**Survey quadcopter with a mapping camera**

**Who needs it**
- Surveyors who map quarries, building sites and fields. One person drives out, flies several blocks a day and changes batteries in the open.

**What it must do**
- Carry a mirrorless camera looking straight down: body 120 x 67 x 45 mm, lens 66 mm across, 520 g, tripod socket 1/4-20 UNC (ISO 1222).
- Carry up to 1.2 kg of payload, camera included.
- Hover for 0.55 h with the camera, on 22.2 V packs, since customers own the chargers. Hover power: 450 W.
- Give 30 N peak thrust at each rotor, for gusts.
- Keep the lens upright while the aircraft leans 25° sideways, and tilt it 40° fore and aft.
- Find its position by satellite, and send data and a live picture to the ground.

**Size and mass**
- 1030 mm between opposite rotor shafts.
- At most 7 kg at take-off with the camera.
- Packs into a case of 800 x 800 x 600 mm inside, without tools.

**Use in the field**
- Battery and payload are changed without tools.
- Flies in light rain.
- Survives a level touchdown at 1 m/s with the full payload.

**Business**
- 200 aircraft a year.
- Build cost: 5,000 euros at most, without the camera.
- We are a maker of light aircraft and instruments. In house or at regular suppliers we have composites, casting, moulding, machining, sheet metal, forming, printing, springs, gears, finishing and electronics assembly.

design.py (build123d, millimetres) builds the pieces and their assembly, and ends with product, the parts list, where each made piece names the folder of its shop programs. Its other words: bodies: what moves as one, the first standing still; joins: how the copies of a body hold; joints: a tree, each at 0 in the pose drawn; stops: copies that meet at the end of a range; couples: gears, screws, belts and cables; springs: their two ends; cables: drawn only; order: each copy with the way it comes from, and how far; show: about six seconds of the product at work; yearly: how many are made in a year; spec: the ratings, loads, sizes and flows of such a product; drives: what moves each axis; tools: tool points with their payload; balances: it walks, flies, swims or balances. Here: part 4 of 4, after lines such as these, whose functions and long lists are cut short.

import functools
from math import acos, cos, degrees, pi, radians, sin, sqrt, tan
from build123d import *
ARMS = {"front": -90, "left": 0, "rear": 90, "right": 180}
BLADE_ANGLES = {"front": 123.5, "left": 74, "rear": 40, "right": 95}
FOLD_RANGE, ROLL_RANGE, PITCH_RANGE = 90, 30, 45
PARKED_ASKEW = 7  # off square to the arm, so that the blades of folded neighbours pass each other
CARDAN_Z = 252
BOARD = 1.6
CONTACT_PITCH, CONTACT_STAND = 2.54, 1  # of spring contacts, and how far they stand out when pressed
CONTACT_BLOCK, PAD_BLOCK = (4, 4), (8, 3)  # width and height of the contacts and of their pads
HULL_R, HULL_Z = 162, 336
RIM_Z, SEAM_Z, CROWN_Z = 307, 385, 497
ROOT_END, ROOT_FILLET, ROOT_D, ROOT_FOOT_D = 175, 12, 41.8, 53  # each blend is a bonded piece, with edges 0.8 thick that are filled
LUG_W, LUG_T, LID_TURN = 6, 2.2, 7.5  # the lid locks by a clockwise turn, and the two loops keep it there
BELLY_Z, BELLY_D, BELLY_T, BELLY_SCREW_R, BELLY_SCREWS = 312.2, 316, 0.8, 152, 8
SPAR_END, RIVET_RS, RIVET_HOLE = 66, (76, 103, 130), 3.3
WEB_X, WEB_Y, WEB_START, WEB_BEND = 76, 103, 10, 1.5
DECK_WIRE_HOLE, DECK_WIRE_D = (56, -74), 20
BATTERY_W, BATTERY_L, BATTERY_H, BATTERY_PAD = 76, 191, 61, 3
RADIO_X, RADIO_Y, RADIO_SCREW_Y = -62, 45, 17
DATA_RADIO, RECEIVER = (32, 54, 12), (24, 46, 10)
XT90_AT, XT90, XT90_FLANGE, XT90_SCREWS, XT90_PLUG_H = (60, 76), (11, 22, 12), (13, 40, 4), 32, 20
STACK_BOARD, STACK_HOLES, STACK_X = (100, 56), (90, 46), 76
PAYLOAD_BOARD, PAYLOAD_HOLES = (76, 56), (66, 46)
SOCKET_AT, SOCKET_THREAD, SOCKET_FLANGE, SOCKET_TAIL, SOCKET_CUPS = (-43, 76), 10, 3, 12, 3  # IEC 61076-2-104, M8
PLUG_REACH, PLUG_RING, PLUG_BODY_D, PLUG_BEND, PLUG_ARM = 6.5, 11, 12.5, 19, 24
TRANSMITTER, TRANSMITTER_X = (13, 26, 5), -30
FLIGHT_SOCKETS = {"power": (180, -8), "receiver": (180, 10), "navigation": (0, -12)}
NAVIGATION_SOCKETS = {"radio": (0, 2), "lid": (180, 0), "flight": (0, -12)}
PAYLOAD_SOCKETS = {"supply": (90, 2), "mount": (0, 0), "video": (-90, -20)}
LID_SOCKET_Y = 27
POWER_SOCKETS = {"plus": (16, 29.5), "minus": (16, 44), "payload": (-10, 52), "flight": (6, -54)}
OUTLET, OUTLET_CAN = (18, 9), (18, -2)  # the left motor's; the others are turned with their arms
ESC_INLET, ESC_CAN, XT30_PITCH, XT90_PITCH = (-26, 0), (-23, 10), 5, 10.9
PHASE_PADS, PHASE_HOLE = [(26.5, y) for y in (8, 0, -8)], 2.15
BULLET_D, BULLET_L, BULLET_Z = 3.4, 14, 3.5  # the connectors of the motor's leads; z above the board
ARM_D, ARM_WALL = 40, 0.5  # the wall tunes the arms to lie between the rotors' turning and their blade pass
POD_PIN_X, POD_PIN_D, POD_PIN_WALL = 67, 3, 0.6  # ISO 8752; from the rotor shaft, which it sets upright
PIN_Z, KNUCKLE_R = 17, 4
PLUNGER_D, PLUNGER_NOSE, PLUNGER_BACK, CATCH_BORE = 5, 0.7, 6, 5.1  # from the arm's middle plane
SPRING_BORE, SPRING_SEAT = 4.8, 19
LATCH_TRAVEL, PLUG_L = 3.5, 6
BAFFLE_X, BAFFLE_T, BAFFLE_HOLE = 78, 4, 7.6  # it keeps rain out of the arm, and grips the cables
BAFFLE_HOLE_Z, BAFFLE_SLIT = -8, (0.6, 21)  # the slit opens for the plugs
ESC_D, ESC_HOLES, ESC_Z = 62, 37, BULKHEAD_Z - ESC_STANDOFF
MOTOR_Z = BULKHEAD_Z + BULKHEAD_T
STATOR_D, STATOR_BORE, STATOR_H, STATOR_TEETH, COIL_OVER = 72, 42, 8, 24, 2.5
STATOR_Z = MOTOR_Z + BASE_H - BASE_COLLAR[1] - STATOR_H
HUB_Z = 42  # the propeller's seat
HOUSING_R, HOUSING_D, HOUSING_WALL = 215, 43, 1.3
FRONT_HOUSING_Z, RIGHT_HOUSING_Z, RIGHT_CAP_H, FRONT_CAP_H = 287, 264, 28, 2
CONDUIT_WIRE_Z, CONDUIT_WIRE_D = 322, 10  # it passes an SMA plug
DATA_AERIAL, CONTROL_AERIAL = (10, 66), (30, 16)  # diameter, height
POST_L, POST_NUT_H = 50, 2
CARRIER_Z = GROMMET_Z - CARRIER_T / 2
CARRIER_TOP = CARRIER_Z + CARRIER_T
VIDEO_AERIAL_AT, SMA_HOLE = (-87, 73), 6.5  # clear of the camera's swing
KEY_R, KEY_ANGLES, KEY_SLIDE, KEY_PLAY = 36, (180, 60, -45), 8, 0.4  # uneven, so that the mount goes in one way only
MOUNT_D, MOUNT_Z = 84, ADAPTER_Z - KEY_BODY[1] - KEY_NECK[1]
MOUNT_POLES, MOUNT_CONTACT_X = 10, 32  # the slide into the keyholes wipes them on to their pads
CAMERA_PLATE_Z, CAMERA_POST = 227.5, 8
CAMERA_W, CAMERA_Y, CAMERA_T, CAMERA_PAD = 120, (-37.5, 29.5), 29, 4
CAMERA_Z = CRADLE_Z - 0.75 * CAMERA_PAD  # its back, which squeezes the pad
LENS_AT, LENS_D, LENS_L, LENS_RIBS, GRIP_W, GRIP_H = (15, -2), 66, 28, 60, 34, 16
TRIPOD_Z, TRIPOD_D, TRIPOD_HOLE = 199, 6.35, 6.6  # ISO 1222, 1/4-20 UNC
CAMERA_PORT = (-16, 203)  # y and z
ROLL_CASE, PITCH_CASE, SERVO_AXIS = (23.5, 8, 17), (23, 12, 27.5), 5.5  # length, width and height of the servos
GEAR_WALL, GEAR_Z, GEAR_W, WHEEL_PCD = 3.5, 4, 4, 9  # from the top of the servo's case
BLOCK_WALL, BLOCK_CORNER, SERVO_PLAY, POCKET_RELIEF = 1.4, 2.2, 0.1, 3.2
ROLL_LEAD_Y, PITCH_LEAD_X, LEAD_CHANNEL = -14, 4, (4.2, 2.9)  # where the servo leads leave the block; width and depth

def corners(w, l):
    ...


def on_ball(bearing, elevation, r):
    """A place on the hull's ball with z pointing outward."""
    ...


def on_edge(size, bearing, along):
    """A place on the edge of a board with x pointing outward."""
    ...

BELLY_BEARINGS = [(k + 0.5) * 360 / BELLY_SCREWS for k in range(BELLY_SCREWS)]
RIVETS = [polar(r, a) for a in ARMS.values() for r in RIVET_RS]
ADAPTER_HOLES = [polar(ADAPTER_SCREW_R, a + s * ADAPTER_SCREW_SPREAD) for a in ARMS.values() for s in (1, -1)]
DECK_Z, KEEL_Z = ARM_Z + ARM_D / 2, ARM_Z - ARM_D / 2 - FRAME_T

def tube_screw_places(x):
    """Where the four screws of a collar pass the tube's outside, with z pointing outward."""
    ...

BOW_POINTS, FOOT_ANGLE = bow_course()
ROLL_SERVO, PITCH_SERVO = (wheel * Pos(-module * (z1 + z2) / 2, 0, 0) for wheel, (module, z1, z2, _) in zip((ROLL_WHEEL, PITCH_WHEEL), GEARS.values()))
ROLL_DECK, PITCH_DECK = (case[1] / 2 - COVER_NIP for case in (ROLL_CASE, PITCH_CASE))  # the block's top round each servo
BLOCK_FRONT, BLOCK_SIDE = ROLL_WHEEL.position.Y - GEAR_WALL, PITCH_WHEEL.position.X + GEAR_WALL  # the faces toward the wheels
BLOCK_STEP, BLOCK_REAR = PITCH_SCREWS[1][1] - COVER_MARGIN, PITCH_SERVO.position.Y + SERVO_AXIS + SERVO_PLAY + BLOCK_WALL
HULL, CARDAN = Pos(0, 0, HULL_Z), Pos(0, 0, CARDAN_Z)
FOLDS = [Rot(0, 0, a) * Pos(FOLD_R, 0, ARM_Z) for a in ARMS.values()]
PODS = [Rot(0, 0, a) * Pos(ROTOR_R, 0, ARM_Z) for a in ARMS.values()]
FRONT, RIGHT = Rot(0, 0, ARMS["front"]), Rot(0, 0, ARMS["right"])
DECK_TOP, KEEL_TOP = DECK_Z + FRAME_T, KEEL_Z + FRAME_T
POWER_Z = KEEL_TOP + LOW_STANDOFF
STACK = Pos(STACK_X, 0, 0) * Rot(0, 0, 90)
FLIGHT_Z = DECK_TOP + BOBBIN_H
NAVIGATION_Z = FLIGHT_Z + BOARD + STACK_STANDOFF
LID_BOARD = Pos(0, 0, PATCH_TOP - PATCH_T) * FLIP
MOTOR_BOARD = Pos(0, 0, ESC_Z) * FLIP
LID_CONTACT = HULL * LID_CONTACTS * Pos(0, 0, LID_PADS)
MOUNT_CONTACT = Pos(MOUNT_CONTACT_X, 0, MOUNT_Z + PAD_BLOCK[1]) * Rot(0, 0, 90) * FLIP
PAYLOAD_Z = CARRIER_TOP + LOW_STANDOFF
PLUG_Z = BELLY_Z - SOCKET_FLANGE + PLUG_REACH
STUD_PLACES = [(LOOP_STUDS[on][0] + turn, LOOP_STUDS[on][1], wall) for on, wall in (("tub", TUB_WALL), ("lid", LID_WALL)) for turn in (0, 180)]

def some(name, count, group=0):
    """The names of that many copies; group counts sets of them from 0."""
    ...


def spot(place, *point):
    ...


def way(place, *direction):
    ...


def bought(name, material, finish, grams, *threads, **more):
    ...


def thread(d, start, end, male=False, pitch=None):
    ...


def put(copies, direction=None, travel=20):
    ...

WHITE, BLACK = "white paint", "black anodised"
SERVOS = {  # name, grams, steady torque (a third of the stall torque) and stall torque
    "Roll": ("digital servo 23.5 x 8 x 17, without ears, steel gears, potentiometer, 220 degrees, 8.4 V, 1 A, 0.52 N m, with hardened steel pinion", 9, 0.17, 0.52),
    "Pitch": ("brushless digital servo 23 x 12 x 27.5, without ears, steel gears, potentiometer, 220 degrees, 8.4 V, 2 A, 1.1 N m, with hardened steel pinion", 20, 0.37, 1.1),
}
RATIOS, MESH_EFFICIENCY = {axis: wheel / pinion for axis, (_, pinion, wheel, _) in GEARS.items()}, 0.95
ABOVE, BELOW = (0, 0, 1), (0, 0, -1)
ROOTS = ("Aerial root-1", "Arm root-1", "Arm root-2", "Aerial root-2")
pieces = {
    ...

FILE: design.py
    "Payload damper": bought("silicone damping grommet 12 x 9.5 for a 9.3 mm hole in a 2 mm plate", "silicone", "#c9c07e rubber", 0.9, flexible=True),
    "Adapter spacer": bought("aluminium round spacer M3 x 5, plain, outside 6", "aluminium", "#1f62c4 paint", 0.3),
    "Camera post": bought("aluminium round spacer M3 x 8, threaded, outside 6", "aluminium", "aluminium", 0.5, thread(3, (0, 0, 0), (0, 0, CAMERA_POST))),
    "Axle shim": bought("shim ring 3 x 6 x 0.5", "stainless steel 304", "stainless steel", 0.1),
    **{f"{axis} servo": bought(name, "aluminium", BLACK, grams) for axis, (name, grams, *_) in SERVOS.items()},
    **{f"{axis} servo pinion": bought(name, "hardened steel", "steel", 1.8) for axis, (name, *_) in SERVOS.items()},
    "Camera": bought("mirrorless camera, 24.2 megapixels, with 16-50 mm lens, 8.4 V 3 W", "magnesium and plastic", "#1c1c1e plastic", 520, thread(TRIPOD_D, (LENS_AT[0], CAMERA_Y[1], TRIPOD_Z - CAMERA_Z), (LENS_AT[0], CAMERA_Y[1] - 6.5, TRIPOD_Z - CAMERA_Z), pitch=1.27)),
    "Camera plug": bought("angled multi-pin camera plug", "TPE", "black plastic", 2),
    "Tripod screw": bought("camera screw 1/4-20 UNC x 6.5", "stainless steel 304", "stainless steel", 5, thread(TRIPOD_D, (0, 0, 0), (0, 0, -6.5), True, 1.27)),
    **{name: {"bought": standard} for standard, names in {
        "BEARING 688": ["Motor bearing inner ring", "Motor bearing outer ring"],
        "BEARING 623": ["Axle bearing inner ring", "Axle bearing outer ring"],
        "DIN6799 3.2": ["Pin clip"],
        "CLINCH M3": ["Leaf nut"],
        "INSERT M3x4": ["Belly insert"],
    }.items() for name in names},
    **{name: {"bought": standard, "finish": "stainless steel", "material": "stainless steel 304"} for standard, names in {
        "ISO7380 M2.5x4": ["Stub screw", "Arm screw"],
        "ISO7380 M2.5x6": ["Cover screw"],
        "ISO7380 M3x4": ["Stud screw", "Leaf screw", "Soft mount screw"],
        "ISO7380 M3x5": ["Belly screw", "Power screw", "Unit screw", "Stack screw", "Payload screw", "Key screw", "Roll yoke screw", "Pitch yoke screw", "Camera post screw"],
        "ISO7380 M3x6": ["Cradle screw"],
        "ISO7380 M3x10": ["Axle screw"],
        "ISO7380 M3x12": ["Propeller screw"],
        "ISO7380 M3x14": ["Clamp screw", "Adapter screw"],
        "ISO7380 M4x8": ["Deck screw"],
        "ISO7380 M4x10": ["Motor screw"],
        "ISO7380 M5x8": ["Shaft screw"],
        "ISO10642 M4x16": ["Leg screw"],
        f"ISO10642 M4x{POST_L}": ["Post"],
        "ISO7045 M2x6": ["Wheel screw"],
        "ISO10511 M3": ["Standoff nut", "Adapter nut"],
        "ISO4035 M4": ["Post nut"],
        "ISO7089 M3": ["Propeller washer", "Belly washer"],
        "ISO7089 M5": ["Shaft washer"],
    }.items() for name in names},
    "Grille screw": {"bought": "ISO7380 M3x5", "finish": "blackened steel", "material": "stainless steel 304"},
}

bodies = {
    "hull": ["Tub-1"],
    "roll frame": ["Cardan block-1", "Cardan cover-1", "Roll servo cover-1", "Roll servo-1", "Pitch servo-1", *some("Cover screw", 5), *(c for name in ("Wheel bush", "Axle shim", "Axle bearing inner ring", "Axle screw") for c in some(name, 2))],
    "camera": ["Pitch yoke-1", "Pitch wheel-1", *some("Wheel screw", 4, 1), "Axle bearing outer ring-2", "Camera plate-1", *some("Pitch yoke screw", 2), *some("Camera post", 4), *some("Camera post screw", 4), *some("Cradle screw", 4), "Camera cradle-1", "Camera pad-1", "Camera-1", "Camera plug-1", "Tripod screw-1"],
    **{f"{axis.lower()} pinion": [f"{axis} servo pinion-1"] for axis in SERVOS},
}
joints = [
    {"name": "camera roll", "type": "hinge", "on": "hull", "moves": "roll frame", "at": [0, 0, CARDAN_Z], "axis": [0, 1, 0], "range": [-ROLL_RANGE, ROLL_RANGE]},
    {"name": "camera pitch", "type": "hinge", "on": "roll frame", "moves": "camera", "at": [0, 0, CARDAN_Z], "axis": [1, 0, 0], "range": [-PITCH_RANGE, PITCH_RANGE]},
    {"name": "roll pinion", "type": "hinge", "on": "roll frame", "moves": "roll pinion", "at": spot(CARDAN * ROLL_SERVO, 0, 0, GEAR_Z), "axis": [0, -1, 0]},
    {"name": "pitch pinion", "type": "hinge", "on": "roll frame", "moves": "pitch pinion", "at": spot(CARDAN * PITCH_SERVO, 0, 0, GEAR_Z), "axis": [1, 0, 0]},
]
couples, drives = [], []
for title, (_, _, rated, peak) in SERVOS.items():
    axis, pinion = title.lower(), f"{title} servo pinion-1"
    gain = RATIOS[axis] * MESH_EFFICIENCY
    couples.append({"follows": f"{axis} pinion", "drive": f"camera {axis}", "ratio": -RATIOS[axis], "between": [pinion, f"{title} wheel-1"]})
    drives.append({"joint": f"camera {axis}", "by": [f"{title} servo-1", pinion], "rated": round(rated * gain, 2), "peak": round(peak * gain, 2), "speed": 60})


def locked(screws, *hosts):
    """Joins for thread locker: each screw in its own host, or all in one."""
    return [[screw, host, "glue"] for screw, host in zip(screws, hosts * len(screws))]


joins = [
    ["Lid gasket-1", "Tub-1", "glue"],
    *[[c, "Tub-1", "glue"] for c in ("Lip ring-1", *some("Belly seat", BELLY_SCREWS), *ROOTS)],  # with elastic sealant, which lets the nylon swell and shrink
    ["Lid ring-1", "Lid-1", "glue"],
    *[[c, shell, "glue"] for k, shell in enumerate(("Tub-1", "Lid-1")) for c in some("Loop stud", 2, k)],  # bedded in sealant
    ["Satellite patch-1", "Lid-1", "glue"],  # the bond seals its window
    ["Lid board-1", "Satellite patch-1", "glue"],
    *[["Patch frame-1", other, "glue"] for other in ("Lid-1", "Lid board-1")],
    ["Lid contacts-1", "Lip ring-1", "glue"],
    ["Lid pads-1", "Lid ring-1", "glue"],
    ["Mount contacts-1", "Adapter plate-1", "glue"],
    ["Mount pads-1", "Mount plate-1", "glue"],
    *[[c, plate, "glue"] for c in some("Corner web", 4) for plate in ("Deck-1", "Keel-1")],  # epoxy in the slots and the saddles; the columns clamp the plates on the webs
    *[[c, f"Belly seat-{k + 1}", "press"] for k, c in enumerate(some("Belly insert", BELLY_SCREWS))],  # knurled, and set with heat
    *[[c, clamp, "glue"] for c, clamp in zip(some("Bow pad", 8), some("Leg clamp", 4) + some("Clamp cap", 4))],
    *[[c, "Adapter plate-1", "press"] for c in some("Leaf nut", 2)],
    ["Battery pad-1", "Deck-1", "glue"],
    *[[c, other, "tie"] for c in some("Battery strap", 2) for other in ("Battery-1", "Deck-1")],  # drawn tight and closed by hook and loop
    ["Battery plug-1", "Battery socket-1", "press"],  # plugged in by hand, held by its contacts
    *[["Front housing-1", other, "glue"] for other in ("Stub tube-1", "Tub-1")],  # the bond runs all round the saddle, and seals the conduit
    *[["Right housing-1", other, "glue"] for other in ("Stub tube-4", "Tub-1")],
    *[[f"{side} housing cap-1", f"{side} housing-1", "snap"] for side in ("Front", "Right")],
    *[[f"{aerial} aerial-1", f"{side} housing cap-1", "glue"] for side, aerial in (("Front", "Control"), ("Right", "Data"))],
    *[[f"Skid tee-{n}", other, "glue"] for n, bow_n, skid_n in ((1, 1, 1), (2, 1, 2), (3, 2, 2), (4, 2, 1)) for other in (f"Bow-{bow_n}", f"Skid-{skid_n}")],
    *[[f"Skid cap-{n}", f"Skid-{skid_n}", "press"] for n, skid_n in ((1, 1), (2, 2), (3, 2), (4, 1))],
    *[[c, "Cardan block-1", "press"] for c in some("Wheel bush", 2)],
    ["Axle bearing outer ring-1", "Roll yoke-1", "glue"],
    ["Axle bearing outer ring-2", "Pitch yoke-1", "glue"],
    ["Video transmitter-1", "Carrier-1", "glue"],
    ["Camera pad-1", "Camera cradle-1", "glue"],
    ["Camera plug-1", "Camera-1", "press"],  # plugged in by hand, held by its contacts
    *locked(some("Leg standoff", 4), *some("Deck column", 4)),
    *locked(some("Leg screw", 4), *some("Leg standoff", 4)),
    *[join for k in range(4) for join in locked(some("Clamp screw", 2, k), f"Leg clamp-{k + 1}")],
    *locked(some("Post nut", 4), *some("Post", 4)),
    *locked(some("Key screw", 3), *some("Key stud", 3)),
    *locked(some("Axle screw", 2) + some("Cover screw", 5), "Cardan block-1"),
    *locked(some("Camera post screw", 4) + some("Cradle screw", 4), *some("Camera post", 4)),
    *[join for k, axis in enumerate(SERVOS) for join in locked(some(f"{axis} yoke screw", 2), f"{axis} yoke-1") + locked(some("Wheel screw", 4, k), f"{axis} wheel-1")],
]
stops, springs, collar_steps, arm_steps, propeller_steps = [], [], [], [], []

for k, (arm, fold, seat) in enumerate(zip(ARMS, FOLDS, PODS)):
    n, out, side = k + 1, way(fold, 1, 0, 0), way(fold, 0, 1, 0)
    inward, latch_side = way(fold, -1, 0, 0), way(fold, 0, -1, 0)
    arm_tube_name = f"Arm tube-{k}" if k else "Front arm tube-1"
    propeller_name = f"Propeller {'CW' if k % 2 else 'CCW'}-{k // 2 + 1}"
    outer_rings, inner_rings, bushes = some("Motor bearing outer ring", 2, k), some("Motor bearing inner ring", 2, k), some("Hinge bush", 2, k)
    (inner_bush, outer_bush), connectors = some("Cable bush", 2, k), some("Phase connector", 3, k)
    screw_ways = [way(fold * place, 0, 0, 1) for place in tube_screw_places(0)]
    parked = (ARMS[arm] + 90 + PARKED_ASKEW - BLADE_ANGLES[arm]) % 180  # the blades are set by hand before the arm folds
    sense = -1 if k % 2 else 1
    bodies[f"{arm} arm"] = [arm_tube_name, outer_bush, *outer_rings, *bushes, *(f"{name}-{n}" for name in ("Outer collar", "Fold pad", "Left pod half", "Right pod half", "Pod pin", "Motor bulkhead", "Neck baffle", "Motor board", "Pod grille", "Motor base", "Stator", "Outer spacer")), *connectors, *(c for name in ("Arm screw", "Board standoff", "Standoff nut", "Grille standoff", "Grille screw", "Motor screw") for c in some(name, 4, k))]
    bodies[f"{arm} propeller"] = [propeller_name, *inner_rings, *some("Propeller washer", 4, k), *some("Propeller screw", 4, k), *(f"{name}-{n}" for name in ("Inner spacer", "Motor bell", "Magnet ring", "Motor shaft", "Shaft washer", "Shaft screw", "Rain cap"))]
    bodies[f"{arm} plunger"] = [f"Latch plunger-{n}", f"Latch plate-{n}", f"Latch knob-{n}"]
    joints += [
        {"name": f"{arm} latch", "type": "slide", "on": "hull", "moves": f"{arm} plunger", "at": spot(fold, 0, 0, PIN_Z), "axis": latch_side, "range": [0, LATCH_TRAVEL]},
        {"name": f"{arm} fold", "type": "hinge", "on": "hull", "moves": f"{arm} arm", "at": spot(fold, 0, 0, -PIN_Z), "axis": side, "range": [0, FOLD_RANGE], "after": {f"{arm} latch": LATCH_TRAVEL, f"{arm} rotor": sense * parked % 180}, "holds_by": [f"Latch plunger-{n}", f"Outer collar-{n}"]},
        {"name": f"{arm} rotor", "type": "hinge", "on": f"{arm} arm", "moves": f"{arm} propeller", "at": spot(seat, 0, 0, HUB_Z), "axis": [0, 0, sense]},
    ]
    stops += [
        {"joint": f"{arm} latch", "at": 0, "between": [f"Latch plate-{n}", f"Inner collar-{n}"]},
        {"joint": f"{arm} latch", "at": LATCH_TRAVEL, "between": [f"Latch plunger-{n}", f"Inner collar-{n}"]},
        {"joint": f"{arm} fold", "at": 0, "between": [f"Outer collar-{n}", f"Inner collar-{n}"]},
        {"joint": f"{arm} fold", "at": FOLD_RANGE, "between": [f"Fold pad-{n}", f"Fold bumper-{n}"]},
    ]
    springs.append({"copy": f"Latch spring-{n}", "from": ["hull", spot(fold, 0, -SPRING_SEAT, PIN_Z)], "to": [f"{arm} plunger", spot(fold, 0, -PLUNGER_BACK, PIN_Z)]})
    drives.append({"joint": f"{arm} rotor", "by": [f"Stator-{n}", f"Magnet ring-{n}"], "rated": 0.68, "peak": 1.1, "speed": 2300 * 6})
    joins += [
        *[[f"Stub tube-{n}", other, "glue"] for other in ("Deck-1", "Keel-1", f"Inner collar-{n}", f"Fold bumper-{n}")],
        *[[f"Stub tube-{n}", other, "glue"] for other in ("Tub-1", ROOTS[k])],  # bedded in sealant
        *[[c, f"Stub tube-{n}", "stake"] for plate in ("Deck", "Keel") for c in some(f"{plate} rivet", len(RIVET_RS), k)],
        [f"Fold seal-{n}", f"Inner collar-{n}", "glue"],
        [f"Pod pin-{n}", arm_tube_name, "press"],
        *[[arm_tube_name, f"{other}-{n}", "glue"] for other in ("Outer collar", "Left pod half", "Right pod half", "Fold pad")],
        *[[f"Left pod half-{n}", f"{other}-{n}", "glue"] for other in ("Right pod half", "Motor bulkhead")],
        [f"Right pod half-{n}", f"Motor bulkhead-{n}", "glue"],
        *[[f"Neck baffle-{n}", f"{half} pod half-{n}", "glue"] for half in ("Left", "Right")],
        *[[c, f"Motor board-{n}", "solder"] for c in connectors],
        *[[f"{name}-{n}", f"Inner collar-{n}", "press"] for name in ("Hinge pin", "Latch plug")],
        [f"Pin clip-{n}", f"Hinge pin-{n}", "snap"],
        *locked([f"Latch knob-{n}"], f"Latch plunger-{n}"),
        [inner_bush, f"Inner collar-{n}", "glue"],
        [outer_bush, f"Outer collar-{n}", "glue"],
        *[[c, f"Outer collar-{n}", "press"] for c in bushes],
        *[[c, f"Motor base-{n}", "press"] for c in outer_rings],  # a transition fit, shut in between the base's lip and the bulkhead
        [f"Stator-{n}", f"Motor base-{n}", "glue"],
        [f"Magnet ring-{n}", f"Motor bell-{n}", "glue"],
        [f"Motor shaft-{n}", f"Motor bell-{n}", "press"],
        *locked([f"Shaft screw-{n}"], f"Motor shaft-{n}"),
        *locked(some("Motor screw", 4, k), f"Motor base-{n}"),
        *locked(some("Propeller screw", 4, k), f"Motor bell-{n}"),
    ]
    collar_steps += [
        {"group": f"{arm} collar", "steps": [put(f"Inner collar-{n}"), put(inner_bush, inward, 25)]},
        put(f"@{arm} collar", out),
        *[put(c, d, 10) for c, d in zip(some("Stub screw", 4, k), screw_ways)],
        put(f"Fold seal-{n}", out),
    ]
    arm_steps += [
        {"group": f"{arm} bell", "steps": [put(f"Motor bell-{n}"), put(f"Motor shaft-{n}", ABOVE, 50), put(f"Magnet ring-{n}", BELOW)]},
        {"group": f"{arm} motor", "steps": [
            put(f"Motor base-{n}"),
            put(f"Stator-{n}", BELOW, 30),
            put([outer_rings[1], inner_rings[1]], BELOW, 30),
            put([f"Outer spacer-{n}", f"Inner spacer-{n}"], BELOW, 30),
            put([outer_rings[0], inner_rings[0]], BELOW),
            put(f"@{arm} bell", ABOVE, 40),
            put(f"Shaft washer-{n}", BELOW),
            put(f"Shaft screw-{n}", BELOW),
        ]},
        {"group": f"{arm} arm", "steps": [
            put(f"Outer collar-{n}"),
            put(bushes[0], side, 25),
            put(bushes[1], latch_side, 25),
            put(outer_bush, out, 25),
            put(arm_tube_name, out),
            *[put(c, d, 10) for c, d in zip(some("Arm screw", 4, k), screw_ways)],
            put(f"Fold pad-{n}", BELOW),
            {"group": f"{arm} pod", "steps": [put(f"Left pod half-{n}"), put(f"Motor bulkhead-{n}", latch_side, 55), put(f"Right pod half-{n}", latch_side, 55), put(f"Neck baffle-{n}", inward)]},
            put(f"@{arm} pod", out, 30),
            put(f"Pod pin-{n}", side, 45),
            put(some("Board standoff", 4, k), BELOW, 50),
            put(some("Standoff nut", 4, k), ABOVE, 40),
            put(f"@{arm} motor", ABOVE, 40),
            put(some("Motor screw", 4, k), BELOW, 50),
            {"group": f"{arm} board", "steps": [put(f"Motor board-{n}"), put(connectors, ABOVE)]},
            put(f"@{arm} board", BELOW, 40),
            put(some("Grille standoff", 4, k), BELOW, 40),
            put(f"Pod grille-{n}", BELOW),
            put(some("Grille screw", 4, k), BELOW),
        ]},
        put(f"@{arm} arm", out),
        put(f"Hinge pin-{n}", side, 60),
        put(f"Latch spring-{n}", side, 50),
        put(f"Latch plunger-{n}", side, 55),
        put(f"Latch plug-{n}", side),
        put(f"Latch plate-{n}", latch_side),
        put(f"Latch knob-{n}", latch_side),
        put(f"Pin clip-{n}", inward, 10),
    ]
    propeller_steps += [put(f"Rain cap-{n}", ABOVE), put(propeller_name, ABOVE), *[put(some(name, 4, k), ABOVE) for name in ("Propeller washer", "Propeller screw")]]

stud_steps = [
    [put(f"Loop stud-{k + 1}", way(on_ball(b, e, 0), 0, 0, 1)), put(f"Stud screw-{k + 1}", way(on_ball(b, e, 0), 0, 0, -1), 10)] for k, (b, e, _) in enumerate(STUD_PLACES)
]
order = [
    put("Tub-1"),
    put("Lip ring-1", BELOW, 100),
    *stud_steps[0],
    *stud_steps[1],
    *[put(root, way(fold, 1, 0, 0)) for root, fold in zip(ROOTS, FOLDS)],
    *[put(f"Stub tube-{k + 1}", way(fold, 1, 0, 0), ROOT_END - SPAR_END + 10) for k, fold in enumerate(FOLDS)],
    *[{"put": [f"Corner web-{k + 1}"], "path": [[x, y, 0], [0, 0, -70]]} for k, (x, y) in enumerate(corners(ARM_D - 2 * WEB_START + 1, ARM_D - 2 * WEB_START + 1))],
    {"group": "keel", "steps": [
        put("Keel-1"),
        put(some("Power standoff", 4), ABOVE),
        put(some("Power screw", 4), BELOW),
        put(some("Leg standoff", 4), BELOW),
        put(some("Deck column", 4), ABOVE),
    ]},
    put("@keel", BELOW, 80),

    *[put([f"Keel rivet-{k + 1}", f"Keel rivet mandrel-{k + 1}"], BELOW, 40) for k in range(len(RIVETS))],
    {"group": "belly", "steps": [put("Belly plate-1"), put("Payload socket-1", BELOW), put("Socket nut-1", ABOVE)]},
    put("@belly", BELOW, 40),
    *[put(some(name, 4), BELOW, 30) for name in ("Upper spacer", "Leg clamp", "Leg screw")],  # they fix the belly, on which its seats are then bonded
    *[step for k, a in enumerate(BELLY_BEARINGS, 1) for step in (
        {"group": f"seat {k}", "steps": [put(f"Belly seat-{k}"), put(f"Belly insert-{k}", BELOW)]},
        {"put": [f"@seat {k}"], "path": [way(Rot(0, 0, a), -7, 0, 0), [0, 0, 45], way(Rot(0, 0, a), -12, 0, 0), [0, 0, 50]]},
    )],
    *[put(some(name, BELLY_SCREWS), BELOW) for name in ("Belly washer", "Belly screw")],
    {"group": "deck", "steps": [
        put("Deck-1"),
        put(["Data radio-1", "Control receiver-1", "Battery socket-1", "Deck grommet-1", *some("Soft mount", 4)], ABOVE),
        put(some("Unit screw", 6) + some("Soft mount screw", 4), BELOW),
    ]},
    put("@deck", ABOVE, 60),
    put(some("Deck screw", 4), ABOVE, 40),
    *[put([f"Deck rivet-{k + 1}", f"Deck rivet mandrel-{k + 1}"], ABOVE, 40) for k in range(len(RIVETS))],
    put("Lid contacts-1", ABOVE),
    *collar_steps,
    *[step for side, aerial, turn in (("Front", "Control", FRONT), ("Right", "Data", RIGHT)) for step in (
        put(f"{side} housing-1", way(turn, 0.7071, 0, -0.7071), 40),
        {"group": f"{aerial} aerial", "steps": [put(f"{side} housing cap-1"), put(f"{aerial} aerial-1", ABOVE, 40)]},
        put(f"@{aerial} aerial", BELOW, 60),
    )],
    put(some("Fold bumper", 4), BELOW),
    *arm_steps,
    put("Power board-1", ABOVE, 60),
    put(some("Power screw", 4, 1), ABOVE, 50),
    put("Flight board-1", ABOVE, 30),
    put(some("Stack standoff", 4), ABOVE),
    put("Navigation board-1", ABOVE),
    put(some("Stack screw", 4), ABOVE),
    put(some("Bow pad", 4), BELOW, 30),
    {"group": "gear", "steps": [
        put("Skid-1"),
        put("Skid tee-1", (0, 1, 0), 240),
        put("Skid tee-4", (0, -1, 0), 240),
        put(["Bow-1", "Bow-2"], (-cos(radians(FOOT_ANGLE)), 0, sin(radians(FOOT_ANGLE)))),
        put(["Skid tee-2", "Skid tee-3"], (-cos(radians(FOOT_ANGLE)), 0, -sin(radians(FOOT_ANGLE)))),
        put("Skid-2", (0, 1, 0), 440),
        put(["Skid cap-1", "Skid cap-2"], (0, 1, 0)),
        put(["Skid cap-3", "Skid cap-4"], (0, -1, 0)),
    ]},
    put("@gear", BELOW, 70),
    *[step for n in range(1, 5) for step in (
        {"group": f"post {n}", "steps": [put(f"Clamp cap-{n}"), put(f"Post-{n}", ABOVE, 60), put(f"Post nut-{n}", BELOW, 60), put(f"Bow pad-{n + 4}", ABOVE)]},
        put(f"@post {n}", BELOW),
    )],
    put(some("Clamp screw", 8), BELOW),
    put("Battery pad-1", ABOVE, 40),
    put("Battery-1", ABOVE, 40),
    {"put": some("Battery strap", 2), "in_place": "tied"},  # led through the deck's slots and lapped
    put("Battery plug-1", ABOVE, 40),
    put("Lid gasket-1", ABOVE, 60),
    {"group": "lid", "steps": [
        put("Lid-1"),
        *stud_steps[2],
        *stud_steps[3],
        {"group": "lid ring", "steps": [put("Lid ring-1"), put("Lid pads-1", BELOW)]},
        put("@lid ring", BELOW),
        {"group": "lid board", "steps": [put("Lid board-1"), put("Patch frame-1", ABOVE), put("Satellite patch-1", ABOVE)]},
        put("@lid board", BELOW, 120),
    ]},
    {**put("@lid", ABOVE, 60), "turn": {"at": [0, 0, SEAM_Z], "axis": ABOVE, "angle": LID_TURN}},
    {"put": some("Lid loop", 2), "in_place": "tied"},  # stretched over their studs
    *propeller_steps,
    put("Payload plug-1", BELOW),
    {"group": "carrier", "steps": [
        put("Carrier-1"),
        put(some("Payload damper", 4), ABOVE),
        put("Video transmitter-1", ABOVE),
        put("Video aerial-1", BELOW),
        put("Aerial nut-1", ABOVE),
        put(some("Payload standoff", 4), ABOVE),
        put(some("Payload screw", 4), BELOW),
        put("Payload board-1", ABOVE),
        put(some("Payload screw", 4, 1), ABOVE),
        put(some("Adapter spacer", len(ADAPTER_HOLES)), BELOW),
        {"group": "adapter", "steps": [put("Adapter plate-1"), put(some("Leaf nut", 2), BELOW), put("Mount contacts-1", BELOW), put("Release leaf-1", ABOVE), put(some("Leaf screw", 2), ABOVE)]},
        put("@adapter", BELOW),
        put(some("Adapter screw", len(ADAPTER_HOLES)), BELOW),
        put(some("Adapter nut", len(ADAPTER_HOLES)), ABOVE),
    ]},
    put("@carrier", BELOW, 60),
    *[put(some(name, 4), BELOW, 40) for name in ("Lock nut", "Thumb nut")],
    {"group": "cardan", "steps": [
        put("Cardan block-1"),
        put("Wheel bush-1", (0, -1, 0)),
        put("Wheel bush-2", (1, 0, 0)),
        *[put([f"{axis} servo-1", f"{axis} servo pinion-1"], ABOVE) for axis in SERVOS],
        put("Roll wheel-1", (0, -1, 0)),
        put("Pitch wheel-1", (1, 0, 0)),
        put(["Roll servo cover-1", "Cardan cover-1"], ABOVE),
        put(some("Cover screw", 5), ABOVE),
    ]},
    {"group": "hanger", "steps": [
        put("Mount plate-1"),
        put(["Mount pads-1", *some("Key stud", 3)], ABOVE),
        put(some("Key screw", 3), BELOW),
        put("Roll yoke-1", BELOW),
        put(some("Roll yoke screw", 2), ABOVE),
        put(["Axle bearing outer ring-1", "Axle bearing inner ring-1"], (0, 1, 0)),
    ]},
    {"group": "mount", "steps": [
        put("Camera plate-1"),
        put("Pitch yoke-1", ABOVE),
        put(some("Pitch yoke screw", 2), BELOW),
        put(["Axle bearing outer ring-2", "Axle bearing inner ring-2"], (-1, 0, 0)),
        put(some("Camera post", 4), BELOW),
        put(some("Camera post screw", 4), ABOVE),
        put("@cardan", ABOVE),
        put(some("Wheel screw", 4, 1), (1, 0, 0)),
        put("Axle shim-2", ABOVE),
        put("Axle screw-2", (-1, 0, 0)),
        put("@hanger", ABOVE, 30),
        put(some("Wheel screw", 4), (0, -1, 0)),
        put("Axle shim-1", BELOW),
        put("Axle screw-1", (0, 1, 0)),
        put("Camera cradle-1", BELOW),
        put(some("Cradle screw", 4), BELOW),
        put("Camera pad-1", BELOW),
        put("Camera-1", BELOW, 40),
        put("Tripod screw-1", (0, 1, 0)),
        put("Camera plug-1", (1, 0, 0)),
    ]},
    {"put": ["@mount"], "path": [[KEY_SLIDE, 0, 0], [0, 0, -60]]},  # the release leaf lifts, and drops over a stud's head
]

# Rails
#   22.2 V, 20 A in hover and 56 A at peak: the battery with its 70 A fuse, through the anti-spark plug, which is the hard stop, and 6 mm2 wire to screw terminals on the power board
#   22.2 V, 14 A, four times: an outlet of the power board with a 20 A fuse, for each motor board
#   22.2 V, 1.7 A: an outlet with a 3 A fuse, through the belly socket and 3 A plugs, for the payload board
#   5 V, 3 A: a converter with its own 2 A fuse on the power board, for flight board, navigation board, lid board, receiver and data radio
#   8.4 V, 3 A, twice: converters on the payload board, one for the servos, and one for camera and video transmitter
#   3.3 V: a regulator on each board, for its processor and sensors
# Drivers and inputs
#   each rotor motor: three plugged leads from the motor board in its pod, which senses back EMF, and holds the current to 14 A by its shunt; 1.5 mm2 wires and a CAN pair run through the arm
#   disarming, or a silent motor bus, stops the four motor boards; the payload has a CAN bus of its own
#   each servo with its potentiometer, 2 A at stall: three cores from the payload board, through the mount's spring contacts
#   camera: supply, trigger and video from the payload board, through the same contacts
#   gyroscopes, accelerometers and barometer are on the flight board; the receiver has a four-core lead to it
#   satellite receiver and compass are on the lid board, and reach the navigation board through the lid's spring contacts; the data radio has a lead to it
EAST, WEST, NORTH, SOUTH = (1, 0, 0), (-1, 0, 0), (0, 1, 0), (0, -1, 0)
GH_H, XH_H = 2.2, 3  # the mouth of a level socket above its board
UPRIGHT_GH, UPRIGHT_XH, UPRIGHT_XT30, TERMINAL_H = 4.2, 7, 12.4, 8  # where a lead leaves an upright one
CORE, COAX, THIN, LEAD, LOOM, PLUG_CABLE, MOTOR_WIRE, BATTERY_WIRE = 1, 1.4, 1.6, 2.2, 3.2, 3.5, 3, 5


def via(place, point, direction, body="hull"):
    return [body, spot(place, *point), way(place, *Vector(direction).normalized())]


def through(point, direction, body="hull"):
    return via(Location(), point, direction, body)


def mouth(size, z, socket, sense=1, height=GH_H, board=Location()):
    """A cable's end at a level socket; sense 1 leaves it, -1 enters it."""
    return via(board * on_edge(size, *socket), (0, 0, z + BOARD + height), (sense, 0, 0))


def stack_mouth(z, socket, sense=1):
    return mouth(STACK_BOARD, z, socket, sense, board=STACK)


def cable(d, colour, *points):
    return {"d": d, "finish": f"{colour} rubber", "through": list(points)}


def ribbon(colours, *points, across=EAST):
    """Cores that lie side by side, level; across: the way that they lie at an upright start."""
    across, sense, sides = Vector(across), 1, []
    for _, _, direction in points:
        level = Vector(direction).cross(Vector(ABOVE))
        if level.length > 0.1:
            sense = sense or (1 if level.dot(across) >= 0 else -1)
            across = level.normalized() * sense
        else:
            sense = 0
        sides.append(across)
    offsets = [(k - (len(colours) - 1) / 2) * 1.15 * CORE for k in range(len(colours))]
    return [cable(CORE, colour, *[[body, spot(Pos(side * offset), *at), direction] for (body, at, direction), side in zip(points, sides)]) for colour, offset in zip(colours, offsets)]


FOUR_CORES, SERVO_CORES = ("red", "yellow", "green", "black"), ("black",) * 3
POWER_TOP = POWER_Z + BOARD


def arm_cables(arm, fold, seat):
    """Supply and CAN from the power board through spar, fold and neck; waves in the tubes give the 27 mm that folding takes.
    Their plugs face the pod's mouth. Then the motor's leads, which are long enough to be unplugged with the board drawn out of the pod."""
    body, turn, board = f"{arm} arm", Rot(0, 0, ARMS[arm]), seat * MOTOR_BOARD
    for d, colour, pole, (y, z) in ((MOTOR_WIRE, "red", 1, (1.2, 1.7)), (MOTOR_WIRE, "black", -1, (1.2, -1.7)), (LEAD, "grey", 0, (-2, 0))):
        if pole:
            start = via(turn, (OUTLET[0], OUTLET[1] + pole * XT30_PITCH / 2, POWER_TOP + UPRIGHT_XT30 + d / 2), (1, 0, 0.3))
            end = via(board, (ESC_INLET[0], ESC_INLET[1] + pole * XT30_PITCH / 2, BOARD + UPRIGHT_XT30), EAST, body)
        else:
            start = via(turn, (*OUTLET_CAN, POWER_TOP + UPRIGHT_GH), (0.6, 0, 1))
            end = via(board, (*ESC_CAN, BOARD + UPRIGHT_GH + d / 2), (1, 0, -0.3), body)
        yield cable(
            d, colour, start,
            *[via(fold, (x, y + swing, z), EAST) for x, swing in ((-204, 0), (-164, 12), (-122, -12), (-80, 12), (-42, 0))],
            *[via(fold, (x, y, z + rise), EAST, body) for x, rise in ((42, 0), (84, 11), (130, -11))],
            *[via(seat, (x, y, z + BAFFLE_HOLE_Z), EAST, body) for x in (-BAFFLE_X - 6, -POD_PIN_X)],
            end,
        )
    for x, y in PHASE_PADS:
        level = [via(seat, (along, y, ESC_Z + BULLET_Z), WEST, body) for along in (x - BULLET_L, -18)]
        yield cable(THIN, "black", *level, *[via(seat, (-28.5, y, z), ABOVE, body) for z in (MOTOR_Z + 2, STATOR_Z - COIL_OVER)])


def aerial_lead(start, turn, aerial_top, *between):
    """From a radio, over the deck's edge, and out through a conduit to the aerial in its housing."""
    return cable(
        COAX, "black", through(start, SOUTH), *between,
        *[via(turn, (x, 0, CONDUIT_WIRE_Z), EAST) for x in (HULL_R - 10, HOUSING_R - 14)], via(turn, (HOUSING_R, 0, aerial_top), BELOW),
    )


def round_battery(s):
    """Along the deck past one end of the battery, from right to left."""
    return [through((x, s * (BATTERY_L / 2 + 14), DECK_TOP + 4), EAST) for x in (-20, 20)]


PLUG_TOP = DECK_TOP + XT90_FLANGE[2] + XT90_PLUG_H
ROLL_LEAD_Z, PITCH_LEAD_Z = (CARDAN_Z + top - LEAD_CHANNEL[1] / 2 for top in (ROLL_DECK, PITCH_DECK))
cables = [c for arm, fold, seat in zip(ARMS, FOLDS, PODS) for c in arm_cables(arm, fold, seat)]
for s, colour, terminal in ((-1, "red", "plus"), (1, "black", "minus")):
    pole = (XT90_AT[0], XT90_AT[1] + s * XT90_PITCH / 2)
    cables += [
        cable(BATTERY_WIRE, colour, through((BATTERY_W / 2, pole[1], 426), EAST), through((*pole, PLUG_TOP), BELOW)),
        cable(BATTERY_WIRE, colour, through((*pole, DECK_TOP - XT90[2]), BELOW), through((44 - 3 * s, 52 + 7 * s, 343), (-0.6, -1, 0)), through((*POWER_SOCKETS[terminal], POWER_TOP + TERMINAL_H + 1), (-1, -0.4, 0.2))),
    ]
cables += [
    cable(LOOM, "grey", through((*POWER_SOCKETS["flight"], POWER_TOP + UPRIGHT_GH), ABOVE), through((24, -58, 355), (1, -0.4, 0)), through((*DECK_WIRE_HOLE, DECK_Z), (0, 0, 1)), stack_mouth(FLIGHT_Z, FLIGHT_SOCKETS["power"], -1)),
    *ribbon(FOUR_CORES, stack_mouth(FLIGHT_Z, FLIGHT_SOCKETS["navigation"]), through((88, 57, 389.6), ABOVE), stack_mouth(NAVIGATION_Z, NAVIGATION_SOCKETS["flight"], -1)),
    cable(LEAD, "grey", through((RADIO_X + 8, -RADIO_Y - RECEIVER[1] / 2, DECK_TOP + 6), SOUTH), *round_battery(-1), through((70, -84, 379), (1, 0.8, 0)), stack_mouth(FLIGHT_Z, FLIGHT_SOCKETS["receiver"], -1)),
    cable(LEAD, "grey", through((RADIO_X + 8, RADIO_Y + DATA_RADIO[1] / 2, DECK_TOP + 6), NORTH), *round_battery(1), through((60, 106, 378), (1, -0.3, 0.1)), through((77, 80, 388), (0, -1, 0.3)), stack_mouth(NAVIGATION_Z, NAVIGATION_SOCKETS["radio"], -1)),
    cable(LOOM, "grey", stack_mouth(NAVIGATION_Z, NAVIGATION_SOCKETS["lid"]), through((86, -82, 390), (0.8, -1, -0.8)), via(LID_CONTACT, (0, -12, -20), NORTH), via(LID_CONTACT, (0, 0, -CONTACT_STAND - CONTACT_BLOCK[1]), ABOVE)),
    cable(LOOM, "grey", via(LID_BOARD, (0, LID_SOCKET_Y, BOARD + GH_H), (0, 1, 0.2)), through((12, -72, 473), (0.4, -1, -0.7)), through((52, -98, 441), (1, -0.1, -0.7)), through((96, -82, 417), (1, 0.7, -0.8)), via(LID_CONTACT, (0, 0, PAD_BLOCK[1]), BELOW)),  # taped to the lid
    aerial_lead((RADIO_X, -RADIO_Y - RECEIVER[1] / 2 - 6, DECK_TOP + RECEIVER[2] / 2), FRONT, FRONT_HOUSING_Z + CONTROL_AERIAL[1], through((-54, -118, 379), (0.2, -1, 0)), through((-46, -136, 350), BELOW), through((-20, -132, CONDUIT_WIRE_Z), EAST)),
    aerial_lead((RADIO_X, RADIO_Y - DATA_RADIO[1] / 2 - 6, DECK_TOP + DATA_RADIO[2] / 2), RIGHT, RIGHT_HOUSING_Z - RIGHT_CAP_H + 3 + DATA_AERIAL[1], through((-112, -36, 379), (-1, -0.5, 0)), through((-134, -46, 350), BELOW), through((-132, -20, CONDUIT_WIRE_Z), NORTH)),
    *ribbon(FOUR_CORES, through((*POWER_SOCKETS["payload"], POWER_TOP + UPRIGHT_XH), ABOVE), through((-28, 60, 356), (-1, 0.8, 0)), through((*SOCKET_AT, BELLY_Z + SOCKET_TAIL + SOCKET_CUPS), BELOW)),
    cable(PLUG_CABLE, "black", through((SOCKET_AT[0] + PLUG_ARM, SOCKET_AT[1], PLUG_Z - PLUG_BEND), EAST), through((0, 52, 297), SOUTH), mouth(PAYLOAD_BOARD, PAYLOAD_Z, PAYLOAD_SOCKETS["supply"], -1, XH_H)),
    *ribbon(
        ("black",) * MOUNT_POLES, via(MOUNT_CONTACT, (0, 0, -CONTACT_STAND - CONTACT_BLOCK[1]), BELOW), through((MOUNT_CONTACT_X, 0, CARRIER_TOP), ABOVE),
        through((42, 0, CARRIER_TOP + 4.6), EAST), through((46, 0, CARRIER_TOP + 8.6), ABOVE), mouth(PAYLOAD_BOARD, PAYLOAD_Z, PAYLOAD_SOCKETS["mount"], -1, XH_H), across=SOUTH,
    ),
    *ribbon(SERVO_CORES, *[through((x, ROLL_LEAD_Y, ROLL_LEAD_Z), EAST, "roll frame") for x in (ROLL_SERVO.position.X + ROLL_CASE[0] - SERVO_AXIS, BLOCK_SIDE + 2)], through((44, -14, 257), (0.3, 0, 1)), through((MOUNT_CONTACT_X, -9, MOUNT_Z), ABOVE)),
    *ribbon(SERVO_CORES, *[through((PITCH_LEAD_X, y, PITCH_LEAD_Z), NORTH, "roll frame") for y in (BLOCK_REAR - BLOCK_WALL, BLOCK_REAR + 3)], through((PITCH_LEAD_X + 6, 29.5, PITCH_LEAD_Z), EAST, "roll frame"), through((30, 30, 254), (1, -0.3, 0)), through((MOUNT_CONTACT_X, 9, MOUNT_Z), ABOVE)),
    cable(
        LOOM, "black",
        *[through(point, direction, "camera") for point, direction in (((CAMERA_W / 2 + 5, CAMERA_PORT[0] + 16, CAMERA_PORT[1]), NORTH), ((78, 24, 219), ABOVE), ((62, 12, 237), (-1, -0.6, 0)))],
        through((MOUNT_CONTACT_X, 0, MOUNT_Z), ABOVE),
    ),
    *ribbon(SERVO_CORES, mouth(PAYLOAD_BOARD, PAYLOAD_Z, PAYLOAD_SOCKETS["video"]), through((-21, -37, CARRIER_TOP + 7.5), BELOW), through((-23, -26, CARRIER_TOP + 3.2), (-0.3, 1, 0)), through((TRANSMITTER_X, -TRANSMITTER[1] / 2, CARRIER_TOP + 3), NORTH)),
    cable(COAX, "black", through((TRANSMITTER_X - 5, TRANSMITTER[1] / 2, CARRIER_TOP + 3), (-1, 1, 0)), through((-72, 56, 300), (-1, 1, 0)), through((*VIDEO_AERIAL_AT, CARRIER_Z + 7), BELOW)),
]

ROTOR_TURNS = [{f"{arm} rotor": 1440 * k for arm in ARMS} for k in range(1, 6)]

product = {
    "name": "Survey quadcopter, 1030 mm, with mapping camera",
    "yearly": 200,
    "pieces": pieces,
    "bodies": bodies,
    "joins": joins,
    "joints": joints,
    "couples": couples,
    "stops": stops,
    "springs": springs,
    "drives": drives,
    "tools": [{"on": "Camera cradle-1", "at": [0, 0, TRIPOD_Z], "payload_kg": 1.2}],  # the most that the mount carries, the camera included
    "balances": True,
    "cables": cables,
    "order": order,
    "show": [
        {"move": ROTOR_TURNS[0], "seconds": 1.2, "steady": True},
        {"move": {**ROTOR_TURNS[1], "camera pitch": -40}, "seconds": 1.2, "steady": True},
        {"move": {**ROTOR_TURNS[2], "camera pitch": 30, "camera roll": 20}, "seconds": 1.2, "steady": True},
        {"move": {**ROTOR_TURNS[3], "camera pitch": 0, "camera roll": -25}, "seconds": 1.2, "steady": True},
        {"move": {**ROTOR_TURNS[4], "camera roll": 0}, "seconds": 1.2, "steady": True},
    ],
    "spec": {
        "grams": 5820, "volts": 22.2, "watts": 450, "run_hours": 0.55,  # take-off mass with battery and camera; power in hover
        "loads": [{"on": "Motor bell-2", "newtons": 30, "way": [0, 0, 1], "at": spot(PODS[1], 0, 0, HUB_Z)}],  # one rotor's peak thrust
    },
}
